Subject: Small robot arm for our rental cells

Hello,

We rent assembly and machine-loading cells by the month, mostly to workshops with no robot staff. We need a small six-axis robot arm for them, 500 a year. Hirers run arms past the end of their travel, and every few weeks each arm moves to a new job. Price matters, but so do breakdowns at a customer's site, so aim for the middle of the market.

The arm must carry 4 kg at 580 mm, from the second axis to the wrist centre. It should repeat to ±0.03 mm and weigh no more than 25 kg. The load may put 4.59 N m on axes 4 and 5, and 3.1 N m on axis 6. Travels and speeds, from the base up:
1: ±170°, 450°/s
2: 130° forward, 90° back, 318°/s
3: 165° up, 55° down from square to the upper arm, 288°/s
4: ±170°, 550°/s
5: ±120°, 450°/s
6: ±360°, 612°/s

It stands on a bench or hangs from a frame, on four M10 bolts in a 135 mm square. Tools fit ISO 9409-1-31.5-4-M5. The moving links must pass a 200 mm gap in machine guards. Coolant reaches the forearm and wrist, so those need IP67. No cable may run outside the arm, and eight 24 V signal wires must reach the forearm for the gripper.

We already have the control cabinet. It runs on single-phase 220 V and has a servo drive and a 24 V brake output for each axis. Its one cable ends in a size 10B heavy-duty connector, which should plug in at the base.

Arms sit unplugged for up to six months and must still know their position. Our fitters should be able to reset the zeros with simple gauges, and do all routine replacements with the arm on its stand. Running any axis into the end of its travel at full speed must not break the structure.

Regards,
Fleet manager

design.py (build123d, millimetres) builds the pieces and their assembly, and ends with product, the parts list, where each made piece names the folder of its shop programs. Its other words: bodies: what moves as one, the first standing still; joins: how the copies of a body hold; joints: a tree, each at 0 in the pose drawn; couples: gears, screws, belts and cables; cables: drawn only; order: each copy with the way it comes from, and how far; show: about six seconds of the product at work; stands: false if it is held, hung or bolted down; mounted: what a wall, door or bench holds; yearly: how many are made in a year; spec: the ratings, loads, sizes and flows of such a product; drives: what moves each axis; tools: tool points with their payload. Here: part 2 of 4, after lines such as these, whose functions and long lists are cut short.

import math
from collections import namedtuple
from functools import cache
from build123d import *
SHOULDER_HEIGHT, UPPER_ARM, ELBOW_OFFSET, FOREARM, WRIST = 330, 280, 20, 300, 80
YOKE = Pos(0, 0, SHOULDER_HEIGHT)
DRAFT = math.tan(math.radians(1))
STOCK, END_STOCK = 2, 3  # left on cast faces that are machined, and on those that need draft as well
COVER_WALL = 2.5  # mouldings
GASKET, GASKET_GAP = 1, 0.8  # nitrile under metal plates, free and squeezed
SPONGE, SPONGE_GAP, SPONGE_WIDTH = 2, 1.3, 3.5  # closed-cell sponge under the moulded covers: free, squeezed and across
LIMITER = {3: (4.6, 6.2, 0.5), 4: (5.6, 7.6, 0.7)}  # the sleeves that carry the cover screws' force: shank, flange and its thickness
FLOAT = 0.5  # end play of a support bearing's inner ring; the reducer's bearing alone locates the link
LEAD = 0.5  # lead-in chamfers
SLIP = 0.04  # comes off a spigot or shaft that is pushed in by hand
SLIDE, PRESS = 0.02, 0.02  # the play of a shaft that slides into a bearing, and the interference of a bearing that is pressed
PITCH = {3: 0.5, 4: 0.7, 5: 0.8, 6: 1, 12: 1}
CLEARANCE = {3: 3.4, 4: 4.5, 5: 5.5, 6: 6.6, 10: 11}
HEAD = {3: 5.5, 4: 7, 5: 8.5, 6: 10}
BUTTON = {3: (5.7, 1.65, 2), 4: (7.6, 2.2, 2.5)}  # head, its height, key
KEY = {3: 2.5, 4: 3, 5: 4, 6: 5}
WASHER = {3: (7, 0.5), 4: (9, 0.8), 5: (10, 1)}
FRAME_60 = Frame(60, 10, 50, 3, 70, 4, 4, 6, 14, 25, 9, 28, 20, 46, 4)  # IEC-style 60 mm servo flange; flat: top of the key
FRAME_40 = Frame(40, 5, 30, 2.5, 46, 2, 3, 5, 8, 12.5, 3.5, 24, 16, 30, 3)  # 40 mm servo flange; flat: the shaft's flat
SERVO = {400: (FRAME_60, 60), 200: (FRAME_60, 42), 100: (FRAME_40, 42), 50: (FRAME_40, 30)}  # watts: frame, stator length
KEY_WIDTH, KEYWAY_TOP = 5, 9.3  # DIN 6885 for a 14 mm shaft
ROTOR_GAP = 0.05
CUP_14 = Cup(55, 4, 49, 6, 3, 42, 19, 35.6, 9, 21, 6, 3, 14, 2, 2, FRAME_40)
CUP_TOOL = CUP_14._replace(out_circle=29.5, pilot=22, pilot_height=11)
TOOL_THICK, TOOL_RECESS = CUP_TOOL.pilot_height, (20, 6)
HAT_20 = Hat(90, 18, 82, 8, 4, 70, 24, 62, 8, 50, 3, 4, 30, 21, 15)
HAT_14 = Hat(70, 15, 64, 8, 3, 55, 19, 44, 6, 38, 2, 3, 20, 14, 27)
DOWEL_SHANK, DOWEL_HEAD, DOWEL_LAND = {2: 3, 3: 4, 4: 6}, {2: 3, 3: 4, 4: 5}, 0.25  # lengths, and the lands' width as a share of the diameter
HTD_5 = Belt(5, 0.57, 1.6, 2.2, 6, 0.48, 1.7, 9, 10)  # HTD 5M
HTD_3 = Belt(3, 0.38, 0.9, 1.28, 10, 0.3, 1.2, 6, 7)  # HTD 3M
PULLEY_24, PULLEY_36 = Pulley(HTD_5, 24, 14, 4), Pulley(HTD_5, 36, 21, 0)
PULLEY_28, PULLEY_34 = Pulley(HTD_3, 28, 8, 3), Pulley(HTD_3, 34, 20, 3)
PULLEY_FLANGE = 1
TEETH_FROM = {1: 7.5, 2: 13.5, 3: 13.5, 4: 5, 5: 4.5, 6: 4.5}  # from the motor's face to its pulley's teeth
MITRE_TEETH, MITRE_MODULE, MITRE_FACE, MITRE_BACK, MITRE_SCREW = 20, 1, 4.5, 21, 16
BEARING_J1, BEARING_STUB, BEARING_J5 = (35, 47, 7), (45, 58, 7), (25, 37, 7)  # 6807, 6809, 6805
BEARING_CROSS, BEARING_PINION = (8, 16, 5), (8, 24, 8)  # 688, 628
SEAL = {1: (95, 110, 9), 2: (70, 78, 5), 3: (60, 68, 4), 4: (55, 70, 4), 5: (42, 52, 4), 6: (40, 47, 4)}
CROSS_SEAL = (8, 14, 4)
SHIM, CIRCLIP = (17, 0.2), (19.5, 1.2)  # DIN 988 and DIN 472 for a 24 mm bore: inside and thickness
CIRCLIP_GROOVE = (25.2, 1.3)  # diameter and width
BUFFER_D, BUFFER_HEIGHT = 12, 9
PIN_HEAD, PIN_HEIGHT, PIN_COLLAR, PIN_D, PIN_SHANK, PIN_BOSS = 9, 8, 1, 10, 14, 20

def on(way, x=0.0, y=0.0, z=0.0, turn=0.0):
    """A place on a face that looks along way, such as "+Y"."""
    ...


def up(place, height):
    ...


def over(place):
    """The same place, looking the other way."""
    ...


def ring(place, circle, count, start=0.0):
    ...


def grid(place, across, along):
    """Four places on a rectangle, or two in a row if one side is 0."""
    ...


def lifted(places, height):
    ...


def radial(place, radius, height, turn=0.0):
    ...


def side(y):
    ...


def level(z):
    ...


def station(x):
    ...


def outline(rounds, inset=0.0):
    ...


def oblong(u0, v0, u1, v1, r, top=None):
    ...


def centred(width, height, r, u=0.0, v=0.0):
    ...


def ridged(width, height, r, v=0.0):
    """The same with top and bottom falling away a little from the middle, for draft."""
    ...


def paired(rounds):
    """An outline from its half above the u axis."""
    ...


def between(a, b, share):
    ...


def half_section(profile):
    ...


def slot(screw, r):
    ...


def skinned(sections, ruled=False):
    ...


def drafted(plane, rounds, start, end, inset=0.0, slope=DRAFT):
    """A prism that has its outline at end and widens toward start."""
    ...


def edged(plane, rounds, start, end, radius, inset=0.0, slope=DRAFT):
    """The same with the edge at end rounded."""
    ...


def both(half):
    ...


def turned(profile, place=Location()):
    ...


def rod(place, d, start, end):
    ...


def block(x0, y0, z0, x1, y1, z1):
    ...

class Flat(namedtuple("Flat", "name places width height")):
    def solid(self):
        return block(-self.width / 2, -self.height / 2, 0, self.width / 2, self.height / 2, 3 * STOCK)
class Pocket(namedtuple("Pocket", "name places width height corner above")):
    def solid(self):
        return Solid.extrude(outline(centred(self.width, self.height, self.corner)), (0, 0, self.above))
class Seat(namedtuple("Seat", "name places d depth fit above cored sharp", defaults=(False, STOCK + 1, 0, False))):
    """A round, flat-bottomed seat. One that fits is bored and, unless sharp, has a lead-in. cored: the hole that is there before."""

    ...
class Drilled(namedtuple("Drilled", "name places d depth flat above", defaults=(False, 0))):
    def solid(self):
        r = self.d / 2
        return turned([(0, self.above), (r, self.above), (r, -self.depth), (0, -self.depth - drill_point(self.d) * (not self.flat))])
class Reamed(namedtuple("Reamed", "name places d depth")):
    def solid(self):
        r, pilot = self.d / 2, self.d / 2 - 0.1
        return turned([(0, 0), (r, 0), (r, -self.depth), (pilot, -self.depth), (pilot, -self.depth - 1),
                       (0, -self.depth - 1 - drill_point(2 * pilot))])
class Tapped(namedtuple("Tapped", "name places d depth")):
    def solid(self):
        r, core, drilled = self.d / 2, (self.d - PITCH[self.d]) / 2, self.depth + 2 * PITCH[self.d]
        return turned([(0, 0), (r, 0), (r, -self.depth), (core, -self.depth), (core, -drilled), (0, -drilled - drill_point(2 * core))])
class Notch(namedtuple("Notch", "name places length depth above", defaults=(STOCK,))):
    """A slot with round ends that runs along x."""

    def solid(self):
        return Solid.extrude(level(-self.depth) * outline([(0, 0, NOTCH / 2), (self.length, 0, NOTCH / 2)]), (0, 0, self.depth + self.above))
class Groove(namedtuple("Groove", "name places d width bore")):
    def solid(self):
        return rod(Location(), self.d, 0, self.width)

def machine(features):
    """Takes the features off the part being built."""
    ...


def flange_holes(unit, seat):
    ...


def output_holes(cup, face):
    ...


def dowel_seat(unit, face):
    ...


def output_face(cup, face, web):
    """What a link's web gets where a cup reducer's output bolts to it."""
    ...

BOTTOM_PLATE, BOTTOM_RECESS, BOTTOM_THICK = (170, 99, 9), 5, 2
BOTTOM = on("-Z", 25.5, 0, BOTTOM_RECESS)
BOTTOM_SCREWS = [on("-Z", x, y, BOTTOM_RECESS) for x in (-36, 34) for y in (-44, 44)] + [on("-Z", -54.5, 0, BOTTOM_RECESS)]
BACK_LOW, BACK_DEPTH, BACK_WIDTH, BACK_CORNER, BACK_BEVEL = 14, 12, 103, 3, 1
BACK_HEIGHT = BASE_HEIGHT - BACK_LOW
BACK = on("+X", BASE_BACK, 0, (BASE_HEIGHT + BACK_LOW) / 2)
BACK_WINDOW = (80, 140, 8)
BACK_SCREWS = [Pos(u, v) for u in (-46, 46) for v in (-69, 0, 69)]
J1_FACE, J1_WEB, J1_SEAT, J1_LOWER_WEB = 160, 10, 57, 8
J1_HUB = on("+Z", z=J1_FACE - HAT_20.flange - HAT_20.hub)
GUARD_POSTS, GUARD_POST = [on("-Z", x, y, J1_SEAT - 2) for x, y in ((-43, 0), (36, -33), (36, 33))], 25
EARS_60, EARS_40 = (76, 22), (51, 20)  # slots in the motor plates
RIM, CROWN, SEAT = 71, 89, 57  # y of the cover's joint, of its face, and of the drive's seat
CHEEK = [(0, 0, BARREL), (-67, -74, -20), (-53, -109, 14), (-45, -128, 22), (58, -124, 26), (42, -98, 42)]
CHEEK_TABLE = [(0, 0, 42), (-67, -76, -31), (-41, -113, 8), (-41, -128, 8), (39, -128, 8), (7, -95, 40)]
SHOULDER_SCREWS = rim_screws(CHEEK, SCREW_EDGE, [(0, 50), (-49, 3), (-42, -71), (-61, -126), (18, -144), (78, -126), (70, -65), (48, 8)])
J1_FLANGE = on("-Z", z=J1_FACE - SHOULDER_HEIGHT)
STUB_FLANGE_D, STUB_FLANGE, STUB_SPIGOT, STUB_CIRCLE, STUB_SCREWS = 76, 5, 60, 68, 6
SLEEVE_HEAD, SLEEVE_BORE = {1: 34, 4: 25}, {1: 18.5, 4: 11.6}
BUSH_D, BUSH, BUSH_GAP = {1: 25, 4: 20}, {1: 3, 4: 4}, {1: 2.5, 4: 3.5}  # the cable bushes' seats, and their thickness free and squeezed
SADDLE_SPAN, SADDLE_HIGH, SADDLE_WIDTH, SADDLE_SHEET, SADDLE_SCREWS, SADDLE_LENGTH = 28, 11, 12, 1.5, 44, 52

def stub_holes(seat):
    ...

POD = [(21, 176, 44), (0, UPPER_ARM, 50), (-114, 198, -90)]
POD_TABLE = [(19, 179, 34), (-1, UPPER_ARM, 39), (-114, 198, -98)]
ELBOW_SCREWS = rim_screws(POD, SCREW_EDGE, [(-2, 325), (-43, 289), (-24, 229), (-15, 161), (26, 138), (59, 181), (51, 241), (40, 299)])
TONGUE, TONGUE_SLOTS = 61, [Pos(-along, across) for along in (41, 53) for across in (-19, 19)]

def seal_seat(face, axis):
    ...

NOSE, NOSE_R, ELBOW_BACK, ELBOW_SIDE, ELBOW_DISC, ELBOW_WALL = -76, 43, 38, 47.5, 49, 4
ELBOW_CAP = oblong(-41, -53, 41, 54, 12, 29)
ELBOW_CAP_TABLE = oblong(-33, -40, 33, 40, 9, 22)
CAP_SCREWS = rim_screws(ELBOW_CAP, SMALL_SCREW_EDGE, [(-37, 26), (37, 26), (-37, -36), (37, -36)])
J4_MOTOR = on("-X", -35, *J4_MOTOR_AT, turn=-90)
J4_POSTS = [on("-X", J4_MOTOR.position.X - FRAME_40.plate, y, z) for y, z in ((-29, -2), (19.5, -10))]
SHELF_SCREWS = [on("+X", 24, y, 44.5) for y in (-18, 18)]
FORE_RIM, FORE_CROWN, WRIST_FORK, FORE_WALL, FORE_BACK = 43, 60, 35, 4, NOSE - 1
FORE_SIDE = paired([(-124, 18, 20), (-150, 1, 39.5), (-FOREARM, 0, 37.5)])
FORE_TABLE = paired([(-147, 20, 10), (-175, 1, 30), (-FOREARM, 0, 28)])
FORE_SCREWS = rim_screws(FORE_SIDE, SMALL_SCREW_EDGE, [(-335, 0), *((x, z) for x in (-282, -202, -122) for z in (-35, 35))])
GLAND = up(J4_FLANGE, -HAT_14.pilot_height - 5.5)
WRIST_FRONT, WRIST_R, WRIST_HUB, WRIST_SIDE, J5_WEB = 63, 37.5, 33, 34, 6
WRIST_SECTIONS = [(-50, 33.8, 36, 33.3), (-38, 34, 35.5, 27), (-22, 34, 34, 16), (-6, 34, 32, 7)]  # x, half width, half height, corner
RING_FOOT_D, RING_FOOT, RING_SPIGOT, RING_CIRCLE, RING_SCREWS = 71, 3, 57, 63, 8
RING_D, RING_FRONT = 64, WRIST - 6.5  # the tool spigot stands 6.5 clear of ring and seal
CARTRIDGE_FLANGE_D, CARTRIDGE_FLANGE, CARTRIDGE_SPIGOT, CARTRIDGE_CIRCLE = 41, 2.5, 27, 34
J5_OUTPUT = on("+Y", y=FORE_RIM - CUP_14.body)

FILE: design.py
J5_SIDES = [on("+Y", y=WRIST_SIDE), on("-Y", y=-WRIST_SIDE)]
CARTRIDGE = on("-Y", y=-J5_OUTPUT.position.Y)
J6_AXIS = on("-X")
RING = up(J6_AXIS, WRIST_FRONT - RING_FOOT)
J6_SEAT = WRIST - TOOL_THICK - CUP_TOOL.body
J6_ROOM = J6_SEAT - 8
GEAR_CHAMBER = [(0, 0, 26), (-10, 20, 6), (-10, -20, 6)]
GREASE_INLET = on("+Z", -35, 0, 34.5)  # it opens in front of the pinion's bearing
GREASE_OUTLET = on("-Z", z=1 - WRIST_HUB)  # it opens into the gear chamber, so that new grease passes the bearing and the gears
WRIST_PLUGS = [GREASE_INLET, GREASE_OUTLET]
WRIST_ZERO = on("+Z", 0, WRIST_SIDE, WRIST_HUB, turn=-90)
PINION_SHIM = up(J6_AXIS, MITRE_BACK + BEARING_PINION[2])
PINION_CLIP = up(PINION_SHIM, SHIM[1])


@cache
def wrist_outside():
    with BuildPart() as p:
        add(turned([(0, 46), (WRIST_SIDE - 0.5, 46), (WRIST_R, 54), (WRIST_R, WRIST_FRONT + END_STOCK), (0, WRIST_FRONT + END_STOCK)], J6_AXIS))
        add(skinned([station(x) * outline(ridged(2 * y, 2 * z, r)) for x, y, z, r in WRIST_SECTIONS]))
        add(both(drafted(side, [(0, 0, WRIST_HUB)], 0, WRIST_SIDE + STOCK)))
    return p.part


@cache
def wrist_room():
    with BuildPart() as p:
        add(both(edged(side, GEAR_CHAMBER, 0, 15, 4)))
        add(turned([(0, 0), (9, 0), (9, J6_ROOM + STOCK), (RING_SPIGOT / 2 - STOCK, J6_ROOM + STOCK),
                    (RING_SPIGOT / 2 - STOCK, WRIST_FRONT + END_STOCK), (0, WRIST_FRONT + END_STOCK)], J6_AXIS))
        add([rod(J5_SIDES[1], CARTRIDGE_SPIGOT - 2 * STOCK, 0, -WRIST_SIDE),
             *(rod(face, CUP_14.body_d - STOCK, STOCK, J5_OUTPUT.position.Y + STOCK - WRIST_SIDE) for face in J5_SIDES)])
    return p.part


WRIST_CUTS = [
    *[Seat("side", [face], 92, 0, above=4) for face in J5_SIDES],
    *[seal_seat(face, 5)._replace(cored=CUP_14.body_d - STOCK) for face in J5_SIDES],
    *[Seat("flange pocket", [up(face, -SEAL[5][2])], CUP_14.body_d + 2, WRIST_SIDE - SEAL[5][2] - J5_OUTPUT.position.Y, above=0)
      for face in J5_SIDES],
    *output_face(CUP_14, J5_OUTPUT, J5_WEB),
    Seat("gear room", [CARTRIDGE], CARTRIDGE_SPIGOT, 2 * J5_OUTPUT.position.Y - J5_WEB, fit=True),
    Tapped("cartridge screws", ring(CARTRIDGE, CARTRIDGE_CIRCLE, 4, 45), 3, 6.5),
    Flat("front", [up(J6_AXIS, WRIST_FRONT)], 80, 80),
    Seat("ring recess", [up(J6_AXIS, WRIST_FRONT)], RING_FOOT_D + 0.4, RING_FOOT, above=0),
    Seat("ring pilot", [RING], RING_SPIGOT, WRIST_FRONT - RING_FOOT - J6_ROOM, fit=True),
    Seat("bearing seat", [up(J6_AXIS, J6_ROOM)], BEARING_PINION[1], J6_ROOM - MITRE_BACK, fit=True),
    Seat("gear way", [up(J6_AXIS, MITRE_BACK)], 22, MITRE_BACK - 6, above=0),
    Tapped("ring screws", ring(RING, RING_CIRCLE, RING_SCREWS, 22.5), 3, 6),
    Groove("circlip groove", [PINION_CLIP], *CIRCLIP_GROOVE, BEARING_PINION[1]),
    Notch("notches in the rim", ring(up(J6_AXIS, WRIST_FRONT), RING_FOOT_D, RING_SCREWS, 22.5), 2, 2),
    Drilled("grease plug face", WRIST_PLUGS, 9, 0, True, 2),
    Tapped("grease plug", WRIST_PLUGS, 4, 7.5),
    Drilled("grease way", [up(GREASE_INLET, -8)], 3.3, 16),
    Notch("zero notch", [WRIST_ZERO], 2, 2),
]


def make_wrist_body():
    with BuildPart() as p:
        add(wrist_outside())
        add(wrist_room(), mode=Mode.SUBTRACT)
        machine(WRIST_CUTS)
    return p.part


# ---------------------------------------------------------------- moulded covers and their gaskets
Cover = namedtuple("Cover", "plane rim table joint crown screws gate screw bevel ramp facet corner", defaults=((), None, 0))  # gate: the screw whose lug takes it
LUG = 4
BEVEL, SLOPE = ((0.62, 0.05), (0.72, 0.1)), ((0.35, 0.03), (0.7, 0.4))  # handles of the edge's curve: share of the height, share of the way in
SHOULDER_COVER = Cover(side, CHEEK, CHEEK_TABLE, RIM + SPONGE_GAP, CROWN, SHOULDER_SCREWS, SHOULDER_SCREWS[4], 4, BEVEL)
ELBOW_COVER = Cover(side, POD, POD_TABLE, RIM + SPONGE_GAP, CROWN, ELBOW_SCREWS, ELBOW_SCREWS[4], 4, BEVEL)
ELBOW_BELT_COVER = ELBOW_COVER._replace(facet=Pos(14.5, CROWN, 235) * Rot(0, 3, 0) * Rot(0, 0, -5))  # its face falls away behind a long crease
FORE_COVER = Cover(side, FORE_SIDE, FORE_TABLE, FORE_RIM + SPONGE_GAP, FORE_CROWN, FORE_SCREWS, FORE_SCREWS[0], 3, BEVEL,
                   ramp=(0, 5))  # its two rear corners run out in a ramp
BACK_CAP = Cover(station, ELBOW_CAP, ELBOW_CAP_TABLE, ELBOW_BACK + SPONGE_GAP, 53, CAP_SCREWS, CAP_SCREWS[2], 3, SLOPE,
                 corner=4)  # the radius inside its crease
SHOULDER_INSERTS, ELBOW_INSERTS = [(-10.5, -50), (14.5, -50)], [(7, 235), (32, 235)]
INSERT_D, INSERT_LENGTH, INSERT_SINK = 5, 6, 0.8
PORT, PORT_D, PORT_BORE, PORT_DEPTH, PORT_HOLES = (-247, 0), 16, 10, 5, [(-247, -20), (-247, 20)]


def crowned(cover, wall=0.0):
    height, curve = cover.crown - wall - cover.joint, Edge.make_bezier((0, 0), *cover.bevel, (1, 1))

    def section(rise, way):
        rounds, ramped = between(cover.rim, cover.table, way), between(cover.rim, cover.table, 0.3 * rise + 0.7 * rise ** 2)
        rounds = [(ramped[k][0] if k in cover.ramp else u, v, r) for k, (u, v, r) in enumerate(rounds)]
        return cover.plane(cover.joint + height * rise) * outline(rounds, wall * (1 - 0.6 * way))
    shell = skinned([section(*tuple(curve.position_at(k / 12))[:2]) for k in range(13)])
    if wall and cover.corner:
        shell = shell.fillet(cover.corner, shell.faces().sort_by_distance(cover.plane(10 * cover.crown).origin)[0].edges())
    return shell - cover.facet * block(-20, -wall, -150, 80, 20, 150) if cover.facet else shell


def cover_halves(cover, inserts=(), port=False):
    """A cover's outer body, with its notches and recesses, and the room inside it, with its bosses and screw holes."""
    notch, top = HEAD[cover.screw] / 2 + 0.5, cover.crown
    dents = [drafted(cover.plane, slot(screw, notch), top + 1, cover.joint + LUG) for screw in cover.screws]
    bosses = [drafted(cover.plane, slot(screw, notch + 1.7), top, cover.joint - 1) for screw in cover.screws]
    for u, v in inserts:
        dents += [drafted(cover.plane, [(u, v, 5)], top + 1, top - INSERT_SINK, slope=0.3), drafted(cover.plane, [(u, v, INSERT_D / 2)], top,
                                                                                                    top - INSERT_SINK - INSERT_LENGTH - 0.5, slope=0)]
        bosses.append(drafted(cover.plane, [(u, v, 4.8)], top, top - INSERT_SINK - INSERT_LENGTH - 2.5))
    if port:
        dents += [drafted(cover.plane, [(*PORT, PORT_D / 2)], top + 1, top - PORT_DEPTH), drafted(cover.plane, [(*PORT, PORT_BORE / 2)], top,
                                                                                                  top - PORT_DEPTH - 2)]
        bosses.append(drafted(cover.plane, [(*PORT, PORT_D / 2 + 2)], top, top - PORT_DEPTH - 2))
        dents += [drafted(cover.plane, [(u, v, 1.5)], top + 1, top - 3) for u, v in PORT_HOLES]
        bosses += [drafted(cover.plane, [(u, v, 3.3)], top, top - 4.8) for u, v in PORT_HOLES]
    holes = [drafted(cover.plane, [(spot.X, spot.Y, LIMITER[cover.screw][0] / 2)], cover.joint, cover.joint + LUG, 2 * PRESS, 0.6 * DRAFT)
             for spot, _ in cover.screws]
    return crowned(cover).cut(*dents), crowned(cover, COVER_WALL).cut(*bosses), holes


def moulded(cover, inserts=(), port=False, mirrored=False):
    outer, room, holes = cover_halves(cover, inserts, port)
    with BuildPart() as p:
        add(outer)
        add([room, *holes], mode=Mode.SUBTRACT)
        if mirrored:
            mirror(about=Plane.XZ, mode=Mode.REPLACE)
    return p.part


def make_shoulder_belt_cover():
    return moulded(SHOULDER_COVER)


def make_shoulder_cable_cover():
    return moulded(SHOULDER_COVER, SHOULDER_INSERTS, mirrored=True)


def make_elbow_belt_cover():
    return moulded(ELBOW_BELT_COVER)


def make_elbow_cable_cover():
    return moulded(ELBOW_COVER, ELBOW_INSERTS, mirrored=True)


def make_forearm_cover():
    return moulded(FORE_COVER, port=True)


def make_elbow_cap():
    return moulded(BACK_CAP)


def gasket(cover):
    eye = LIMITER[cover.screw][0] / 2
    with BuildPart() as p:
        extrude(outline(cover.rim), SPONGE, dir=(0, 0, 1))
        inside = outline(cover.rim, SPONGE_WIDTH).cut(*(outline(slot(screw, eye + 2.5)) for screw in cover.screws))
        extrude(inside, SPONGE, dir=(0, 0, 1), mode=Mode.SUBTRACT)
        with Locations(*(screw[0] for screw in cover.screws if screw is not cover.gate)):
            Hole(eye)
        extrude(outline(slot(cover.gate, eye)), SPONGE, dir=(0, 0, 1), mode=Mode.SUBTRACT)  # this eye is open: the seal passes inside the gate's vestige
    return p.part


def make_shoulder_gasket():
    return gasket(SHOULDER_COVER)


def make_elbow_gasket():
    return gasket(ELBOW_COVER)


def make_forearm_gasket():
    return gasket(FORE_COVER)


def make_cap_gasket():
    return gasket(BACK_CAP)


# ---------------------------------------------------------------- the base's back cover and bottom plate
CONNECTOR = Pos(0, 57 - BACK.position.Z, BACK_DEPTH - GASKET_GAP)
CONNECTOR_HOLES, CONNECTOR_CUTOUT = (83, 32), (65, 35, 4)  # size 10B bulkhead housing, DIN EN 175301-801
BACK_THICK, BACK_FLOOR, BACK_TRAY = BACK_DEPTH - GASKET_GAP, 7, (74, 104, 8)
BOARD, BOARD_SIZE, BOARD_THICK, BOARD_HOLES, BOARD_POSTS = Pos(0, 14), (52, 26), 1.6, 44, 3
HATCH, HATCH_SIZE, HATCH_THICK, HATCH_WINDOW, HATCH_SCREWS = Pos(0, 52, BACK_THICK), (83, 33, 4), 3, (63, 23, 4), 73
HOLDER_FLOOR = 2
CELL = on("+X", -25.15, 0, HOLDER_FLOOR + 7.25)
BACK_INSIDE = over(Pos(0, 0, BACK_THICK - BACK_FLOOR))
BOARD_PLACE = BOARD * BACK_INSIDE

BACK_CUTS = [
    Pocket("tray", [Pos(0, -18) * BACK_INSIDE], *BACK_TRAY, BACK_THICK - BACK_FLOOR),
    Pocket("battery window", [over(up(HATCH, 0.5))], *HATCH_WINDOW, BACK_THICK + 0.5),
    Tapped("hatch screws, blind", grid(HATCH, HATCH_SCREWS, 0), 4, 7.4),
    Pocket("connector cut-out", [over(CONNECTOR) * Pos(0, 0, -0.5)], *CONNECTOR_CUTOUT, BACK_FLOOR + 0.5),
    Drilled("cover screws", [up(screw, BACK_THICK) for screw in BACK_SCREWS], CLEARANCE[4], BACK_THICK + 0.5),
    Tapped("connector screws, blind", grid(CONNECTOR, *CONNECTOR_HOLES), 4, 6.4),
    Tapped("board screws, blind", grid(BOARD_PLACE, BOARD_HOLES, 0), 3, 4.2),
]


def make_back_cover():
    with BuildPart() as p:
        with BuildSketch():
            RectangleRounded(BACK_WIDTH, BACK_HEIGHT, BACK_CORNER)
        extrude(amount=BACK_THICK)
        chamfer(p.edges().group_by(Axis.Z)[-1], BACK_BEVEL)
        machine(BACK_CUTS)
    return p.part


def make_back_gasket():
    with BuildPart() as p:
        with BuildSketch():
            RectangleRounded(BACK_WIDTH, BACK_HEIGHT, BACK_CORNER)
            RectangleRounded(*BACK_WINDOW, mode=Mode.SUBTRACT)
            with Locations(*BACK_SCREWS):
                Circle(CLEARANCE[4] / 2, mode=Mode.SUBTRACT)
        extrude(amount=GASKET)
    return p.part


def make_battery_hatch():
    with BuildPart() as p:
        with BuildSketch():
            RectangleRounded(*HATCH_SIZE)
            with GridLocations(HATCH_SCREWS, 0, 2, 1):
                Circle(CLEARANCE[4] / 2, mode=Mode.SUBTRACT)
        extrude(amount=HATCH_THICK)
    return p.part


def make_hatch_gasket():
    with BuildPart() as p:
        with BuildSketch():
            RectangleRounded(*HATCH_SIZE)
            RectangleRounded(*HATCH_WINDOW, mode=Mode.SUBTRACT)
            with GridLocations(HATCH_SCREWS, 0, 2, 1):
                Circle(CLEARANCE[4] / 2, mode=Mode.SUBTRACT)
        extrude(amount=GASKET)
    return p.part


def make_bottom_plate():
    with BuildPart() as p:
        with BuildSketch():
            RectangleRounded(*BOTTOM_PLATE)
            with Locations(*((BOTTOM.inverse() * screw).position for screw in BOTTOM_SCREWS)):
                Circle(CLEARANCE[4] / 2, mode=Mode.SUBTRACT)
        extrude(amount=BOTTOM_THICK)
    return p.part


# ---------------------------------------------------------------- motor plates, saddles and the board, all
TENSION = 3  # the length by which a slot lets a motor slide


def motor_holes(frame, face=Location()):
    return ring(face, frame.circle, frame.screws, 45)


def motor_plate(frame, shape, slots, screw, turn=0):
    with BuildPart() as p:
        with BuildSketch():
            add(shape)
            Circle(frame.pilot / 2 + 0.15, mode=Mode.SUBTRACT)
            with Locations(*slots):
                SlotCenterToCenter(TENSION, CLEARANCE[screw], turn, mode=Mode.SUBTRACT)
        extrude(amount=frame.plate)
        with Locations(*motor_holes(frame)):
            Hole(frame.screw / 2)
    return p.part


def make_eared_motor_plate():
    shape = paired([(38, 17, 7), (36.5, 28, -4), (24.5, 22, 8), (-24.5, 22, 8), (-36.5, 28, -4), (-38, 17, 7)])
    return motor_plate(FRAME_60, outline(shape), grid(Location(), *EARS_60), 5, 90)


def make_elbow_motor_plate():
    return motor_plate(FRAME_60, outline(oblong(-TONGUE, -30, 30, 30, FRAME_60.corner + 0.5)), TONGUE_SLOTS, 4)


def make_wrist_motor_plate():
    return motor_plate(FRAME_40, outline(centred(59, 43, 4)), grid(Location(), *EARS_40), 3, 90)


def make_roll_motor_plate():
    ears = [(J4_MOTOR.inverse() * post).position for post in J4_POSTS]
    a, b = sorted(ears, key=lambda ear: ear.Y)
    shape = [(a.X - TENSION / 2, a.Y, 5), (a.X + TENSION / 2, a.Y, 5), (26, -10, -5), (b.X + TENSION / 2, b.Y, 5), (b.X - TENSION / 2, b.Y, 5),
             (-14, 14, 7), (-14, -14, 7)]
    return motor_plate(FRAME_40, outline(shape), [(ear.X, ear.Y) for ear in ears], 4)


def make_cable_saddle():
    t, half, foot = SADDLE_SHEET, SADDLE_SPAN / 2, SADDLE_LENGTH / 2
    with BuildPart() as p:
        with BuildSketch(Plane.XZ) as s:
            Polygon((-foot, 0), (-half, 0), (-half, SADDLE_HIGH), (half, SADDLE_HIGH), (half, 0), (foot, 0), (foot, t), (half + t, t),
                    (half + t, SADDLE_HIGH + t), (-half - t, SADDLE_HIGH + t), (-half - t, t), (-foot, t), align=None)
            fillet([v for v in s.vertices() if (abs(v.X), v.Y) in ((half, SADDLE_HIGH), (half + t, t))], t)
            fillet([v for v in s.vertices() if (abs(v.X), v.Y) in ((half, 0), (half + t, SADDLE_HIGH + t))], 2 * t)
        extrude(amount=SADDLE_WIDTH / 2, both=True)
        with GridLocations(SADDLE_SCREWS, 0, 2, 1):
            Hole(CLEARANCE[3] / 2)
    return p.part


# The belt guard parts the J1 belt from the leads under it. It and the elbow's shelf each carry a saddle and a frame of plugs, on their face z = SHEET.
SHEET, GUARD_OUTLINE, GUIDE_HOLE = 2, oblong(-48, -38, 100, 38, 10, 10), 25
PLUG_D, PLUG_NOSE, PLUG_LENGTH, PLUG_EAR = 6.5, 6, 9, 2.5
# Each motor's phases, earth and brake pair meet in a Micro-Fit 3.0 plug of 2 x 3 poles: its body's width and height, and its nose and latch
POWER_PLUG, POWER_NOSE, POWER_LATCH = (9.65, 8.3), (8.6, 5.6, 5), (3.4, 2.5)
PLUG_BACK, PLUG_MOUTH, PLUG_HEIGHT = 6, 10, 18  # a frame's two faces, from the line of its screws, and its height
PLUG_ROWS = {-1: (7.5, 4.75), 1: (10, 13.25)}  # pitch, and height over the sheet; the motors' plugs lie in the outer row, with their latches free
PLUG_COLUMNS, POWER_COLUMNS = {"Base": 6, "Elbow": 4}, {"Base": (0, 1, 2, 3, 5), "Elbow": (0, 1, 2)}
EARTH_PIN, EARTH_COLUMNS = 4, {"Base": 4, "Elbow": 3}  # the earth wire's own plug has one pin, and its bay takes no other plug
GUARD = on("-Z", z=GUARD_POSTS[0].position.Z - GUARD_POST)
GUARD_SADDLE, GUARD_PLUGS = Pos(45, 0, SHEET) * Rot(0, 0, 90), Pos(90, 0, SHEET) * Rot(0, 0, 90)
SHELF, SHELF_FRONT, SHELF_SIDES, SHELF_FLANGE = on("-Z", SHELF_SCREWS[0].position.X, 0, 36), -38, (-23, 33), (23, 13)
SHELF_SADDLE, SHELF_PLUGS, SHELF_CORNER = Pos(-31, 4, SHEET) * Rot(0, 0, 90), Pos(-6, 5, SHEET) * Rot(0, 0, -90), 4
# A tie holds the wrist's leads against a leg of the shelf, so that J4's twist ends there and not in their plugs
LEG_FACE, LEG_WIDTH, LEG_LENGTH = -19, 10, 40
TIE_LOOP, TIE_WIDTH, TIE_THICK, TIE_HEAD, TIE_HOLE = SLEEVE_BORE[4], 2.5, 1, (4.5, 3.5), 3.5
TIE = on("+X", -18, LEG_FACE + TIE_LOOP / 2, 29)
TIE_HOLES = grid(on("+Y", TIE.position.X, LEG_FACE, TIE.position.Z), 0, TIE_LOOP + TIE_THICK)


def frame_width(where):
    return PLUG_COLUMNS[where] * PLUG_ROWS[1][0] + 1


def frame_screws(where, place=Location()):
    return grid(place, frame_width(where) + 7, 0)


def plug_bays(where, place=Location()):
    """Each bay's mouth, by its column and its row; z is the way that the plug comes from."""
    columns = PLUG_COLUMNS[where]
    return {(column, row): place * on("+Y", (column - (columns - 1) / 2) * pitch, PLUG_MOUTH, height)
            for column in range(columns) for row, (pitch, height) in PLUG_ROWS.items()}


def bays_by_kind(where, place=Location()):
    """The bays of the motors' plugs, that of the earth plug, and those of the signals' plugs."""
    bays = plug_bays(where, place)
    return [bays.pop((column, 1)) for column in POWER_COLUMNS[where]], bays.pop((EARTH_COLUMNS[where], -1)), list(bays.values())


GUARD_TAPS = [*grid(GUARD_SADDLE, SADDLE_SCREWS, 0), *frame_screws("Base", GUARD_PLUGS)]
SHELF_TAPS = [*grid(SHELF_SADDLE, SADDLE_SCREWS, 0), *frame_screws("Elbow", SHELF_PLUGS)]


def make_belt_guard():
    with BuildPart() as p:
        with BuildSketch():
            add(outline(GUARD_OUTLINE))
            Circle(GUIDE_HOLE / 2, mode=Mode.SUBTRACT)
            with Locations(*((post.position.X, -post.position.Y) for post in GUARD_POSTS)):
                Circle(CLEARANCE[4] / 2, mode=Mode.SUBTRACT)
        extrude(amount=SHEET)
        with Locations(*GUARD_TAPS):
            Hole(3 / 2)
    return p.part


def make_cable_shelf():
    (left, right), (end, height) = SHELF_SIDES, SHELF_FLANGE
    with BuildPart() as p:
        with BuildSketch(side(left)) as s:
            Polygon((SHELF_FRONT, 0), (0, 0), (0, -height), (SHEET, -height), (SHEET, SHEET), (SHELF_FRONT, SHEET), align=None)
            fillet([v for v in s.sketch_local.vertices() if (v.X, v.Y) == (0, 0)], SHEET)
            fillet([v for v in s.sketch_local.vertices() if (v.X, v.Y) == (SHEET, SHEET)], 2 * SHEET)
        extrude(amount=left - end)
        fillet(p.edges().filter_by(Axis.X).group_by(Axis.Z)[0], SHELF_CORNER)
        add(block(SHELF_FRONT, left, 0, -SHEET, right, SHEET))
        middle, relief, root = TIE.position.X, LEG_WIDTH / 2 + SHEET, LEG_FACE + 2 * SHEET
        add(block(middle - relief, left, 0, middle + relief, root, SHEET), mode=Mode.SUBTRACT)
        with BuildSketch(station(middle)) as s:
            Polygon((root, 0), (root, SHEET), (LEG_FACE, SHEET), (LEG_FACE, LEG_LENGTH), (LEG_FACE - SHEET, LEG_LENGTH), (LEG_FACE - SHEET, 0),
                    align=None)
            fillet([v for v in s.sketch_local.vertices() if (v.X, v.Y) == (LEG_FACE, SHEET)], SHEET)
            fillet([v for v in s.sketch_local.vertices() if (v.X, v.Y) == (LEG_FACE - SHEET, 0)], 2 * SHEET)
        extrude(amount=LEG_WIDTH / 2, both=True)
        fillet(p.edges().filter_by(Axis.Y).group_by(Axis.Z)[-1], SHELF_CORNER)
        add([rod(hole, TIE_HOLE, 0, -SHEET) for hole in TIE_HOLES], mode=Mode.SUBTRACT)
        with Locations(*SHELF_TAPS):
            Hole(3 / 2)
        add([SHELF.inverse() * rod(screw, CLEARANCE[4], 0, SHEET) for screw in SHELF_SCREWS], mode=Mode.SUBTRACT)
    return p.part


def make_battery_board():
    with BuildPart() as p:
        with BuildSketch():
            Rectangle(*BOARD_SIZE)
            with GridLocations(BOARD_HOLES, 0, 2, 1):
                Circle(3.2 / 2, mode=Mode.SUBTRACT)
        extrude(amount=BOARD_THICK)
    return p.part


# ---------------------------------------------------------------- turned pieces: sections as (r, z) or (r, z, chamfer)
def revolved(profile, features=()):
    with BuildPart() as p:
        revolve(half_section(profile), Axis.Z)
        machine(features)
    return p.part


def rim_radius(pulley):
    return pulley.teeth * pulley.belt.pitch / math.tau - pulley.belt.line


def pulley_section(pulley):
    bore, rim, top = pulley.bore / 2, rim_radius(pulley), PULLEY_FLANGE + pulley.belt.face
    flange = rim + pulley.belt.back + 0.3
    return [(bore, 0, 0.3), (flange, 0), (flange, PULLEY_FLANGE), (rim, PULLEY_FLANGE), (rim, top), (bore, top, 0.3)]


def groove_flank(pulley):
    """One side of the groove that lies on +x: its bottom, and where the root's round, the flank and the tip's round end."""
    belt, rim = pulley.belt, rim_radius(pulley)
    along = Vector(1, 0).rotate(Axis.Z, belt.flank)
    across, bottom = along.rotate(Axis.Z, 90), Vector(rim - belt.depth, 0)
    root = bottom + Vector(belt.root, 0) + across * belt.root
    near, reach = root + across * belt.tip, rim - belt.tip + 0.01
    run = math.sqrt(reach ** 2 - near.dot(across) ** 2) - near.dot(along)
    return bottom, root, root + along * run, (near + along * run) * (1 + belt.tip / reach)


def groove_section(pulley):
    bottom, *upper = groove_flank(pulley)
    lower, edges = [Vector(p.X, -p.Y) for p in upper], []
    for root, flank, tip in (upper, lower):
        edges += [Edge.make_line(root, flank), Edge.make_tangent_arc(flank, flank - root, tip), Edge.make_line(tip, (rim_radius(pulley) + 2, 0))]
    return Face(Wire([Edge.make_three_point_arc(upper[0], bottom, lower[0]), *edges]))


def pulley_screw(pulley):
    return radial(Location(), rim_radius(pulley), PULLEY_FLANGE + pulley.belt.face / 2)


def pulley_cuts(pulley):
    return [Tapped("set screw", [pulley_screw(pulley)], pulley.screw, rim_radius(pulley) - pulley.bore / 2 + 2 * PITCH[pulley.screw])]


def toothed(pulley, section, features, keyway=False):
    belt = pulley.belt
    with BuildPart() as p:
        revolve(half_section(section), Axis.Z)
        groove = Solid.extrude(groove_section(pulley), (0, 0, belt.face))
        add([place * groove for place in ring(Pos(0, 0, PULLEY_FLANGE), 0, pulley.teeth, 180 / pulley.teeth)], mode=Mode.SUBTRACT)
        if keyway:
            add(block(0, -KEY_WIDTH / 2, 0, KEYWAY_TOP, KEY_WIDTH / 2, PULLEY_FLANGE + belt.face), mode=Mode.SUBTRACT)
        machine(features)
    return p.part


def make_arm_pulley():
    return toothed(PULLEY_24, pulley_section(PULLEY_24), pulley_cuts(PULLEY_24), keyway=True)


def make_wrist_pulley():
    return toothed(PULLEY_28, pulley_section(PULLEY_28), pulley_cuts(PULLEY_28))


def make_roll_pulley():
    return toothed(PULLEY_34, pulley_section(PULLEY_34), pulley_cuts(PULLEY_34))


J1_SHOULDER = 19.2  # bears on the bearing's inner ring only
J1_PRESS = 0.01  # k5, under a C3 bearing: the aluminium journal tightens in the thin ring as it warms
J1_JOURNAL, J1_SPIGOT = (BEARING_J1[0] + J1_PRESS) / 2, 17
BASE_PULLEY = on("+Z", z=J1_SEAT - TEETH_FROM[1] - HTD_5.face - PULLEY_FLANGE)
BASE_PULLEY_HEIGHT, BASE_PULLEY_PILOT, BASE_PULLEY_SINK, BASE_PULLEY_CIRCLE = J1_SEAT - BASE_PULLEY.position.Z, 4, 3.5, 28
BASE_PULLEY_SECTION = [(PULLEY_36.bore / 2, BASE_PULLEY_SINK), (17.5, BASE_PULLEY_SINK), (17.5, 0, 0.3), *pulley_section(PULLEY_36)[1:5],
                       (J1_SHOULDER, PULLEY_FLANGE + HTD_5.face),
                       (J1_SHOULDER, BASE_PULLEY_HEIGHT), (J1_SPIGOT, BASE_PULLEY_HEIGHT, LEAD), (J1_SPIGOT, BASE_PULLEY_HEIGHT - BASE_PULLEY_PILOT),
                       (PULLEY_36.bore / 2, BASE_PULLEY_HEIGHT - BASE_PULLEY_PILOT)]

BASE_PULLEY_SCREWS = ring(over(Pos(0, 0, BASE_PULLEY_SINK)), BASE_PULLEY_CIRCLE, 4)
BASE_PULLEY_CUTS = [Drilled("screws", BASE_PULLEY_SCREWS, CLEARANCE[3], BASE_PULLEY_HEIGHT - BASE_PULLEY_PILOT - BASE_PULLEY_SINK + 0.3)]


def make_base_pulley():
    return toothed(PULLEY_36, BASE_PULLEY_SECTION, BASE_PULLEY_CUTS)


DRIVE_SHAFT = on("+Z", z=J1_SEAT - BASE_PULLEY_PILOT + 0.2)
DRIVE_SHAFT_FLOOR = J1_HUB.position.Z - HAT_20.shaft_length - DRIVE_SHAFT.position.Z
DRIVE_SHAFT_SHOULDER, DRIVE_SHAFT_SOCKET = J1_SEAT + BEARING_J1[2] - DRIVE_SHAFT.position.Z, 13
DRIVE_SHAFT_SECTION = [(HAT_20.bore / 2, 0, 0.3), (J1_SPIGOT - SLIDE / 2, 0, LEAD), (J1_SPIGOT - SLIDE / 2, BASE_PULLEY_PILOT),
                       (J1_JOURNAL, BASE_PULLEY_PILOT, 0.3),
                       (J1_JOURNAL, DRIVE_SHAFT_SHOULDER), (J1_SHOULDER, DRIVE_SHAFT_SHOULDER), (J1_SHOULDER, DRIVE_SHAFT_FLOOR - 5),
                       (21, DRIVE_SHAFT_FLOOR - 3),
                       (21, DRIVE_SHAFT_FLOOR + DRIVE_SHAFT_SOCKET, LEAD), (HAT_20.shaft / 2, DRIVE_SHAFT_FLOOR + DRIVE_SHAFT_SOCKET, LEAD),
                       (HAT_20.shaft / 2, DRIVE_SHAFT_FLOOR), (HAT_20.bore / 2, DRIVE_SHAFT_FLOOR)]
DRIVE_SHAFT_SCREWS = [radial(Location(), 21, DRIVE_SHAFT_FLOOR + 7, turn) for turn in (0, 90)]
DRIVE_SHAFT_CUTS = [Tapped("pulley screws", ring(over(Location()), BASE_PULLEY_CIRCLE, 4), 3, 6.5), Tapped("set screws", DRIVE_SHAFT_SCREWS, 4, 7.5)]


def make_base_drive_shaft():
    return revolved(DRIVE_SHAFT_SECTION, DRIVE_SHAFT_CUTS)


STUB_SHOULDER, STUB_BORE, STUB_SEAT = -10, 37, (BEARING_STUB[0] - SLIDE) / 2
STUB_SECTION = [(STUB_BORE / 2, STUB_SHOULDER - BEARING_STUB[2], 1), (STUB_SEAT, STUB_SHOULDER - BEARING_STUB[2], LEAD),
                (STUB_SEAT, STUB_SHOULDER + FLOAT), (24.5, STUB_SHOULDER + FLOAT), (24.5, -8),
                ((STUB_SPIGOT - SLIP) / 2, -8, LEAD), ((STUB_SPIGOT - SLIP) / 2, 0), (STUB_FLANGE_D / 2, 0), (STUB_FLANGE_D / 2, STUB_FLANGE, LEAD),
                (27, STUB_FLANGE), (25, -1), (STUB_BORE / 2, -6)]
STUB_CUTS = [Drilled("screws", stub_holes(Pos(0, 0, STUB_FLANGE)), CLEARANCE[4], STUB_FLANGE + 0.5)]


def make_support_stub():
    return revolved(STUB_SECTION, STUB_CUTS)


CARTRIDGE_BACK, CARTRIDGE_SHOULDER, CARTRIDGE_END = MITRE_BACK + CARTRIDGE.position.Y, 7.5, 22
CARTRIDGE_BORE, CARTRIDGE_SEAT = (BEARING_CROSS[1] - PRESS / 2) / 2, (BEARING_J5[0] - SLIDE) / 2
CARTRIDGE_SEAL = CARTRIDGE_BACK + BEARING_CROSS[2] + 1 + CROSS_SEAL[2]
CARTRIDGE_SECTION = [(CARTRIDGE_BORE, CARTRIDGE_BACK, 0.3), ((CARTRIDGE_SPIGOT - SLIP) / 2, CARTRIDGE_BACK, LEAD), ((CARTRIDGE_SPIGOT - SLIP) / 2, 0),
                     (CARTRIDGE_FLANGE_D / 2, 0), (CARTRIDGE_FLANGE_D / 2, CARTRIDGE_FLANGE, 0.3),
                     (14, CARTRIDGE_FLANGE), (14, CARTRIDGE_SHOULDER - FLOAT), (CARTRIDGE_SEAT, CARTRIDGE_SHOULDER - FLOAT),
                     (CARTRIDGE_SEAT, CARTRIDGE_END, LEAD), (CARTRIDGE_BORE, CARTRIDGE_END, 0.3),
                     (CARTRIDGE_BORE, CARTRIDGE_END - BEARING_CROSS[2]), (7, CARTRIDGE_END - BEARING_CROSS[2]),
                     (7, CARTRIDGE_SEAL + 4), (5.5, CARTRIDGE_SEAL + 4), (5.5, CARTRIDGE_SEAL), (CROSS_SEAL[1] / 2, CARTRIDGE_SEAL),
                     (CROSS_SEAL[1] / 2, CARTRIDGE_BACK + BEARING_CROSS[2], 0.3), (CARTRIDGE_BORE, CARTRIDGE_BACK + BEARING_CROSS[2])]
CARTRIDGE_SCREWS = ring(Pos(0, 0, CARTRIDGE_FLANGE), CARTRIDGE_CIRCLE, 4, 45)
CARTRIDGE_CUTS = [Drilled("screws", CARTRIDGE_SCREWS, CLEARANCE[3], CARTRIDGE_FLANGE + 0.5)]


def make_gear_cartridge():
    return revolved(CARTRIDGE_SECTION, CARTRIDGE_CUTS)


CAP_NOSE = CARTRIDGE_FLANGE + BUTTON[3][1] + 0.55 - FORE_RIM - CARTRIDGE.position.Y  # reaches right through the J5 seal
CAP_SHOULDER = CARTRIDGE_SHOULDER + BEARING_J5[2] - FORE_RIM - CARTRIDGE.position.Y
CAP_SECTION = [((BEARING_J5[1] - PRESS) / 2, CAP_NOSE, LEAD), ((CUP_14.body_d - SLIP) / 2, CAP_NOSE, LEAD), ((CUP_14.body_d - SLIP) / 2, 0),
               (CUP_14.flange_d / 2, 0), (CUP_14.flange_d / 2, CUP_14.flange, 0.3),
               (17, CUP_14.flange, 0.3), (17, CAP_SHOULDER), ((BEARING_J5[1] - PRESS) / 2, CAP_SHOULDER)]
CAP_CUTS = [Drilled("screws", flange_holes(CUP_14, Pos(0, 0, CUP_14.flange)), CLEARANCE[3], CUP_14.flange + 0.5)]


def make_bearing_cap():
    return revolved(CAP_SECTION, CAP_CUTS)


# Both gear shafts are measured from the point where the mitre gears' cones meet.
BORE_R, SHAFT_R, SHAFT_FROM, COLLAR_R = FRAME_40.shaft / 2, (FRAME_40.shaft - SLIDE / 2) / 2, 9, 5.25
CROSS_COLLAR, CROSS_PULLEY = CARTRIDGE_END - CARTRIDGE.position.Y, FORE_RIM + TEETH_FROM[6]
CROSS_END = FORE_RIM + FRAME_40.shaft_length
CROSS_SECTION = [(0, SHAFT_FROM), (SHAFT_R, SHAFT_FROM, LEAD), (SHAFT_R, CROSS_COLLAR), (COLLAR_R, CROSS_COLLAR), (COLLAR_R, CROSS_PULLEY),
                 (SHAFT_R, CROSS_PULLEY), (SHAFT_R, CROSS_END, LEAD), (0, CROSS_END)]
GEAR_FLAT = Flat("gear flat", [radial(Location(), FRAME_40.flat, MITRE_SCREW)], 6, 6)
CROSS_CUTS = [GEAR_FLAT, Flat("pulley flat", [radial(Location(), FRAME_40.flat, CROSS_PULLEY + HTD_3.face / 2 + 0.2)], 6, 6)]


def make_cross_shaft():
    return revolved(CROSS_SECTION, CROSS_CUTS)


# The pinion's bearing, between a shoulder and a shim and circlip, sets the mesh and takes its thrust. The reducer's key slides in the socket's slot.
PINION_COLLAR, PINION_END, PINION_R = MITRE_BACK + BEARING_PINION[2], J6_SEAT - CUP_14.flange - 1, 6.5
PINION_FLOOR = J6_SEAT - FRAME_40.shaft_length - 1.5
PINION_SECTION = [(0, SHAFT_FROM), (SHAFT_R, SHAFT_FROM, LEAD), (SHAFT_R, PINION_COLLAR), (COLLAR_R, PINION_COLLAR), (COLLAR_R, PINION_COLLAR + 2),
                  (PINION_R, PINION_COLLAR + 2, 0.3), (PINION_R, PINION_END, 0.3),
                  (BORE_R, PINION_END, LEAD), (BORE_R, PINION_FLOOR), (0, PINION_FLOOR)]
PINION_CUTS = [GEAR_FLAT, Notch("key slot", [radial(Location(), PINION_R, PINION_END + 1)], PINION_END - PINION_FLOOR - 1.5, 3, 0.5)]


def make_pinion_shaft():
    return revolved(PINION_SECTION, PINION_CUTS)


RING_BACK, RING_TOP = J6_SEAT - WRIST_FRONT + RING_FOOT, RING_FRONT - WRIST_FRONT + RING_FOOT
O_RING, O_RING_GROOVE = (54, 1.5), (1.15, 2, -3.5)  # groove: depth, width, middle
RING_SECTION = [(CUP_14.body_d / 2, RING_BACK, LEAD), ((RING_SPIGOT - SLIP) / 2, RING_BACK, LEAD), ((RING_SPIGOT - SLIP) / 2, 0),
                (RING_FOOT_D / 2, 0), (RING_FOOT_D / 2, RING_FOOT), (RING_D / 2, RING_FOOT),
                (RING_D / 2, RING_TOP, 2.5), (SEAL[6][1] / 2, RING_TOP, 0.3), (SEAL[6][1] / 2, RING_TOP - SEAL[6][2]),
                (CUP_14.body_d / 2, RING_TOP - SEAL[6][2])]
RING_HOLES = ring(Pos(0, 0, RING_FOOT), RING_CIRCLE, RING_SCREWS, 22.5)
RING_CUTS = [Notch("zero notch", [Pos(SEAL[6][1] / 2 + 3, 0, RING_TOP)], 5, 1),
             Seat("scallops", RING_HOLES, 6.5, 0, above=RING_TOP - RING_FOOT), Drilled("screws", RING_HOLES, CLEARANCE[3], RING_FOOT + 0.5),
             Tapped("reducer screws", flange_holes(CUP_14, over(Pos(0, 0, RING_BACK))), 3, 7)]


def make_wrist_ring():
    depth, width, middle = O_RING_GROOVE
    with BuildPart() as p:
        revolve(half_section(RING_SECTION), Axis.Z)
        with BuildSketch(Plane.XZ):
            with Locations((RING_SPIGOT / 2, middle)):
                Rectangle(2 * depth, width)
        revolve(axis=Axis.Z, mode=Mode.SUBTRACT)
        machine(RING_CUTS)
    return p.part


# ISO 9409-1-31.5-4-M5: 40 h8 spigot, four M5 and one 5 H7 dowel on a circle of 31.5; the 20 H7 recess is in the reducer's bright hub
TOOL_D, TOOL_CIRCLE, TOOL_SINK = 40, 31.5, 3.5
TOOL_FACE = Pos(0, 0, TOOL_THICK)
TOOL_SECTION = [(CUP_TOOL.pilot / 2, 0, LEAD), (TOOL_D / 2, 0, LEAD), (TOOL_D / 2, TOOL_THICK, LEAD), (CUP_TOOL.pilot / 2, TOOL_THICK, 0.2)]
TOOL_SCREWS = lifted(output_holes(CUP_TOOL, TOOL_FACE), -TOOL_SINK)
TOOL_CUTS = [Drilled("counterbores", TOOL_SCREWS, 6, 0, True, TOOL_SINK), Drilled("screws", TOOL_SCREWS, CLEARANCE[3], TOOL_THICK - TOOL_SINK + 0.5),
             Tapped("tool screws, blind", ring(TOOL_FACE, TOOL_CIRCLE, 4, 45), 5, 7.2),
             Reamed("tool dowel", ring(TOOL_FACE, TOOL_CIRCLE, 1, 90), 5, 6), Notch("zero notch", [TOOL_FACE * Pos(TOOL_D / 2, 0)], 1, 3),
             dowel_seat(CUP_TOOL, over(Location()))]


def make_tool_flange():
    return revolved(TOOL_SECTION, TOOL_CUTS)


def sleeve_section(axis, hat, mouth, head, length):
    """A tube that keeps the leads off the fast shaft and reaches past its pulley. The reducer's pilot shuts its head in."""
    outside, tight = (hat.bore - 0.8) / 2, (SLEEVE_HEAD[axis] + 2 * PRESS) / 2
    return [*mouth, (tight, 0, LEAD), (tight, head), (outside, head), (outside, length, 0.2), (SLEEVE_BORE[axis] / 2, length, 0.4)]


GUIDE_LIP = 2.5  # the grommet's flanges, each side of the belt guard
BASE_SLEEVE, ROLL_SLEEVE = up(J1_FLANGE, -HAT_20.pilot_height - 6.5), GLAND
BASE_SLEEVE_LENGTH = (YOKE * BASE_SLEEVE).position.Z - GUARD.position.Z - GUIDE_LIP - 1
BASE_SLEEVE_SECTION = sleeve_section(1, HAT_20, [(SLEEVE_BORE[1] / 2, BUSH_GAP[1], LEAD), (BUSH_D[1] / 2, BUSH_GAP[1]), (BUSH_D[1] / 2, 0, 0.3)], 6.4,
                                     BASE_SLEEVE_LENGTH)
ROLL_SLEEVE_SECTION = sleeve_section(4, HAT_14, [(SLEEVE_BORE[4] / 2, 4.5), (BUSH_D[4] / 2 - 1.8, 0)], 5.4, 73)


def make_base_cable_sleeve():
    return revolved(BASE_SLEEVE_SECTION)


def make_roll_cable_sleeve():
    return revolved(ROLL_SLEEVE_SECTION)


PIN_SECTION = [(0, -PIN_COLLAR - PIN_SHANK), (PIN_D / 2 + PRESS, -PIN_COLLAR - PIN_SHANK, LEAD), (PIN_D / 2 + PRESS, -PIN_COLLAR),
               (BUFFER_D / 2, -PIN_COLLAR), (BUFFER_D / 2, 0), (PIN_HEAD / 2, 0), (PIN_HEAD / 2, PIN_HEIGHT, LEAD), (0, PIN_HEIGHT)]


def make_stop_pin():
    return revolved(PIN_SECTION)


# ---------------------------------------------------------------- bought pieces
def tube(bore, outside, start, end):
    return revolved([(bore / 2, start), (outside / 2, start), (outside / 2, end), (bore / 2, end)])


def socket_screw(profile, key, top, depth):
    with BuildPart() as p:
        revolve(half_section(profile), Axis.Z)
        with BuildSketch(level(top)):
            RegularPolygon(key / 2, 6, major_radius=False)
        extrude(amount=-depth, mode=Mode.SUBTRACT)
    return p.part


@cache
def cap_screw(d, length, washer=False):
    """ISO 4762, or the same with a captive washer."""
    wide, thick = WASHER[d] if washer else (0, 0)
    collar = [(wide / 2, 0), (wide / 2, thick), (HEAD[d] / 2, thick)] if washer else [(HEAD[d] / 2, 0)]
    return socket_screw([(0, thick - length), (d / 2, thick - length, 0.12 * d), (d / 2, 0), *collar, (HEAD[d] / 2, thick + d, 0.1 * d),
                         (0, thick + d)], KEY[d], thick + d, 0.55 * d)


@cache
def button_screw(d, length):
    """ISO 7380."""
    wide, high, key = BUTTON[d]
    return socket_screw([(0, -length), (d / 2, -length, 0.12 * d), (d / 2, 0), (wide / 2, 0), (wide / 2, 0.15 * high), (0.454 * wide, 0.4 * high),
                         (0.64 * key, high), (0, high)], key, high, 0.59 * high)


@cache
def set_screw(d, length):
    """ISO 4026."""
    return socket_screw([(0, -length), (d / 2, -length, 0.12 * d), (d / 2, 0), (0, 0)], d / 2, 0, 0.39 * length)


def dowel(d):
    """A diamond locating pin, from the link's face at z = 0, with its lands on y."""
    shank, head, land, height = (d + PRESS) / 2, (d - SLIP) / 2, DOWEL_LAND * d / 2, DOWEL_HEAD[d]
    with BuildPart() as p:
        revolve(half_section([(0, 0), (head, 0), (head, height, min(LEAD, 0.2 * d)), (0, height)]), Axis.Z)
        with BuildSketch():
            Polygon((0.4 * d, 0), (land, head), (-land, head), (-0.4 * d, 0), (-land, -head), (land, -head), align=None)
        extrude(amount=height, mode=Mode.INTERSECT)
        revolve(half_section([(0, -DOWEL_SHANK[d]), (shank, -DOWEL_SHANK[d], 0.1 * d), (shank, 0), (0, 0)]), Axis.Z)
    return p.part


POST_TAP = Tapped("screw", [Pos(0, 0, GUARD_POST)], 4, 8)


def guard_post():
    with BuildPart() as p:
        with BuildSketch():
            RegularPolygon(7 / 2, 6, major_radius=False)
        extrude(amount=GUARD_POST)
        add(turned([(0, -8), (2, -8, 0.4), (2, 0), (0, 0)]))
        machine([POST_TAP])
    return p.part


def limiter(screw):
    """From the casting's face at z = 0."""
    (shank, flange, thick), bore, top = LIMITER[screw], (screw + 0.3) / 2, SPONGE_GAP + LUG
    return revolved([(bore, 0), (shank / 2, 0, 0.2), (shank / 2, top), (flange / 2, top), (flange / 2, top + thick), (bore, top + thick)])


def circlip():
    with BuildPart() as p:
        with BuildSketch():
            Circle(CIRCLIP_GROOVE[0] / 2)
            Circle(CIRCLIP[0] / 2, mode=Mode.SUBTRACT)
            Rectangle(CIRCLIP_GROOVE[0], 5, align=(Align.MIN, Align.CENTER), mode=Mode.SUBTRACT)
        extrude(amount=CIRCLIP[1])
    return p.part


def guide_grommet():
    """Its groove is 0.3 narrower than the belt guard, which it grips."""
    bore, groove, low, high = SLEEVE_BORE[1] / 2, GUIDE_HOLE / 2 + 0.15, -GUIDE_LIP, SHEET + GUIDE_LIP
    return revolved([(bore, low, LEAD), (groove + 0.6, low, 1), (groove + 0.6, 0.3), (groove, 0.3), (groove, SHEET), (groove + 3, SHEET),
                     (groove + 3, high, 1), (bore, high, 2)])


def power_nose():
    width, height, length = POWER_NOSE
    return block(-width / 2, -height / 2, -length, width / 2, height / 2, 0)


def plug_frame(where):
    half, (power_bays, earth_bay, round_bays) = frame_width(where) / 2, bays_by_kind(where)
    with BuildPart() as p:
        add([block(-half, -PLUG_BACK, 0, half, PLUG_MOUTH, PLUG_HEIGHT), block(-half - 7, -4, 0, half + 7, 4, PLUG_EAR)])
        add([bay * power_nose() for bay in power_bays] + [rod(bay, PLUG_D, 0, -PLUG_NOSE) for bay in round_bays], mode=Mode.SUBTRACT)
        add(rod(earth_bay, EARTH_PIN, 0, -PLUG_NOSE), mode=Mode.SUBTRACT)
        with Locations(*frame_screws(where)):
            Hole(CLEARANCE[3] / 2)
    return p.part


def lead_plug():
    return revolved([(0, -PLUG_NOSE), (PLUG_D / 2, -PLUG_NOSE, 0.3), (PLUG_D / 2, PLUG_LENGTH, 0.5), (0, PLUG_LENGTH)])


def earth_plug():
    return revolved([(0, -PLUG_NOSE), (EARTH_PIN / 2, -PLUG_NOSE, 0.3), (EARTH_PIN / 2, 0), (PLUG_D / 2, 0), (PLUG_D / 2, PLUG_LENGTH, 0.5), (0, PLUG_LENGTH)])


def power_plug():
    (width, height), (latch_width, latch_height) = POWER_PLUG, POWER_LATCH
    with BuildPart() as p:
        add([power_nose(), block(-width / 2, -height / 2, 0, width / 2, height / 2, PLUG_LENGTH),
             block(-latch_width / 2, -height / 2 - latch_height, 0, latch_width / 2, -height / 2, PLUG_LENGTH)])
        chamfer(p.edges().group_by(Axis.Z)[0], 0.3)
    return p.part


def cable_tie():
    """Drawn tight round the leads and through the two holes of the shelf's leg, with its tail cut off."""
    r, back, (head, high) = TIE_LOOP / 2, -TIE_LOOP / 2 - SHEET, TIE_HEAD
    loop = [(0, 0, r), (back + LEAD, r - LEAD, LEAD), (back + LEAD, LEAD - r, LEAD)]
    with BuildPart() as p:
        with BuildSketch():
            add(outline(loop, -TIE_THICK))
            add(outline(loop), mode=Mode.SUBTRACT)
        extrude(amount=TIE_WIDTH / 2, both=True)
        add(block(r, -head / 2, -head / 2, r + high, head / 2, head / 2))
    return p.part


def ball_track(bearing, gap=0.0):
    """Where a bearing's two rings meet. Where one ring floats, the balls are drawn, as a ridge on the inner ring."""
    bore, outside, width = bearing
    r, ball = (bore + 0.32 * (outside - bore)) / 2 + gap, 0.16 * (outside - bore)
    return [(r, 0), *[(r, width / 2 - ball), (r + ball, width / 2), (r, width / 2 + ball)] * (bearing in (BEARING_STUB, BEARING_J1, BEARING_J5)), (r, width)]


def inner_ring(bearing):
    bore, _, width = bearing
    return revolved([(bore / 2, 0, 0.3), *ball_track(bearing), (bore / 2, width, 0.3)])


def outer_ring(bearing):
    _, outside, width = bearing
    return revolved([(outside / 2, 0, 0.3), (outside / 2, width, 0.3), *reversed(ball_track(bearing, 0.03))])


def lip_seal(sizes):
    """From its outer face at z = 0 down."""
    shaft, bore, width = sizes[0] / 2, sizes[1] / 2, sizes[2]
    return revolved([(shaft + 0.3, 0), (bore, 0, 0.3), (bore, -width), (bore - 1, -width), (bore - 1, -1.2), (shaft + 1.3, -1.2),
                     (shaft + 1.1, -0.8 * width), (shaft - 0.2, -0.65 * width)])


def buffer():
    bore = PIN_HEAD / 2 - 0.1
    return revolved([(0, PIN_HEIGHT), (bore, PIN_HEIGHT), (bore, 0), (BUFFER_D / 2, 0), (BUFFER_D / 2, BUFFER_HEIGHT, 0.5), (0, BUFFER_HEIGHT)])


def o_ring(bore, cord):
    with BuildPart() as p:
        Torus((bore + cord) / 2, cord / 2)
    return p.part


def ring_lug(kind):
    """DIN 46234, with its barrel along x."""
    with BuildPart() as p:
        extrude(outline([(0, 0, 5), (13, 0, 2)]), kind.thick, dir=(0, 0, 1))
        add(rod(on("+X", z=kind.axis), kind.barrel, 9, 15))
        Hole(5.3 / 2)
    return p.part


def cable_pad():
    return block(-SADDLE_SPAN / 2 + 1, -SADDLE_WIDTH / 2, 0, SADDLE_SPAN / 2 - 1, SADDLE_WIDTH / 2, 5)


def motor_section(frame, start, end, relieved=True):
    with BuildPart() as p:
        extrude(level(start) * outline(centred(frame.side, frame.side, frame.corner)), end - start, dir=(0, 0, 1))
        for hole in motor_holes(frame):
            add(rod(hole * Pos(4, 0), HEAD[frame.screw] + 9, start, end) if relieved else rod(hole, CLEARANCE[frame.screw], start, end),
                mode=Mode.SUBTRACT)
    return p.part


def servo_steps(watts):
    """Where stator, brake and encoder end, behind the face."""
    frame, stator = SERVO[watts]
    return -stator, -stator - frame.brake, -stator - frame.brake - frame.encoder


def servo_plug(watts, encoder):
    """The mouth of a motor's power and brake plug, or of its encoder plug; the lead leaves along x."""
    frame, (_, brake, end) = SERVO[watts][0], servo_steps(watts)
    return Vector(0.4 * frame.side, (-1 if encoder else 1) * 0.13 * frame.side, brake - 0.4 * frame.encoder)


def plug_block(watts, encoder, start, top):
    mouth, half = servo_plug(watts, encoder), 0.1 * SERVO[watts][0].side
    return block(start, mouth.Y - half, mouth.Z - half, mouth.X, mouth.Y + half, top)


def servo_stator(watts):
    frame, (stator, _, _) = SERVO[watts][0], servo_steps(watts)
    with BuildPart() as p:
        add([motor_section(frame, -frame.flange, 0, False), motor_section(frame, stator, -frame.flange),
             rod(Location(), frame.pilot, 0, frame.pilot_height)])
        add([rod(Location(), frame.shaft + 2 * ROTOR_GAP, stator, frame.pilot_height), rod(Location(), frame.side / 2 + 0.8, stator + 4,
                                                                                           -frame.flange - 3)], mode=Mode.SUBTRACT)
    return p.part


def shaft_drive(frame, start, key=None):
    """Gives a shaft its key or its flat."""
    if key or frame is FRAME_60:
        width, top = key or (KEY_WIDTH, frame.flat)
        extrude(station(0) * outline([(0, start + width / 2, width / 2), (0, frame.shaft_length - 1 - width / 2, width / 2)]), top, dir=(1, 0, 0))
    else:
        add(block(frame.flat, -3, start, frame.shaft, 3, frame.shaft_length), mode=Mode.SUBTRACT)


def servo_rotor(watts):
    frame, (stator, brake, _) = SERVO[watts][0], servo_steps(watts)
    r, magnets, front = frame.shaft / 2, frame.side / 4, -frame.flange - 3 - ROTOR_GAP
    with BuildPart() as p:
        revolve(half_section([(0, brake - 4), (r, brake - 4), (r, stator - 12), (magnets + 4, stator - 12), (magnets + 4, stator - 9),
                              (r, stator - 9), (r, stator + 4 + ROTOR_GAP),
                              (magnets, stator + 4 + ROTOR_GAP), (magnets, front), (r, front), (r, frame.shaft_length, LEAD),
                              (0, frame.shaft_length)]), Axis.Z)
        shaft_drive(frame, frame.pilot_height + 2.5)
    return p.part
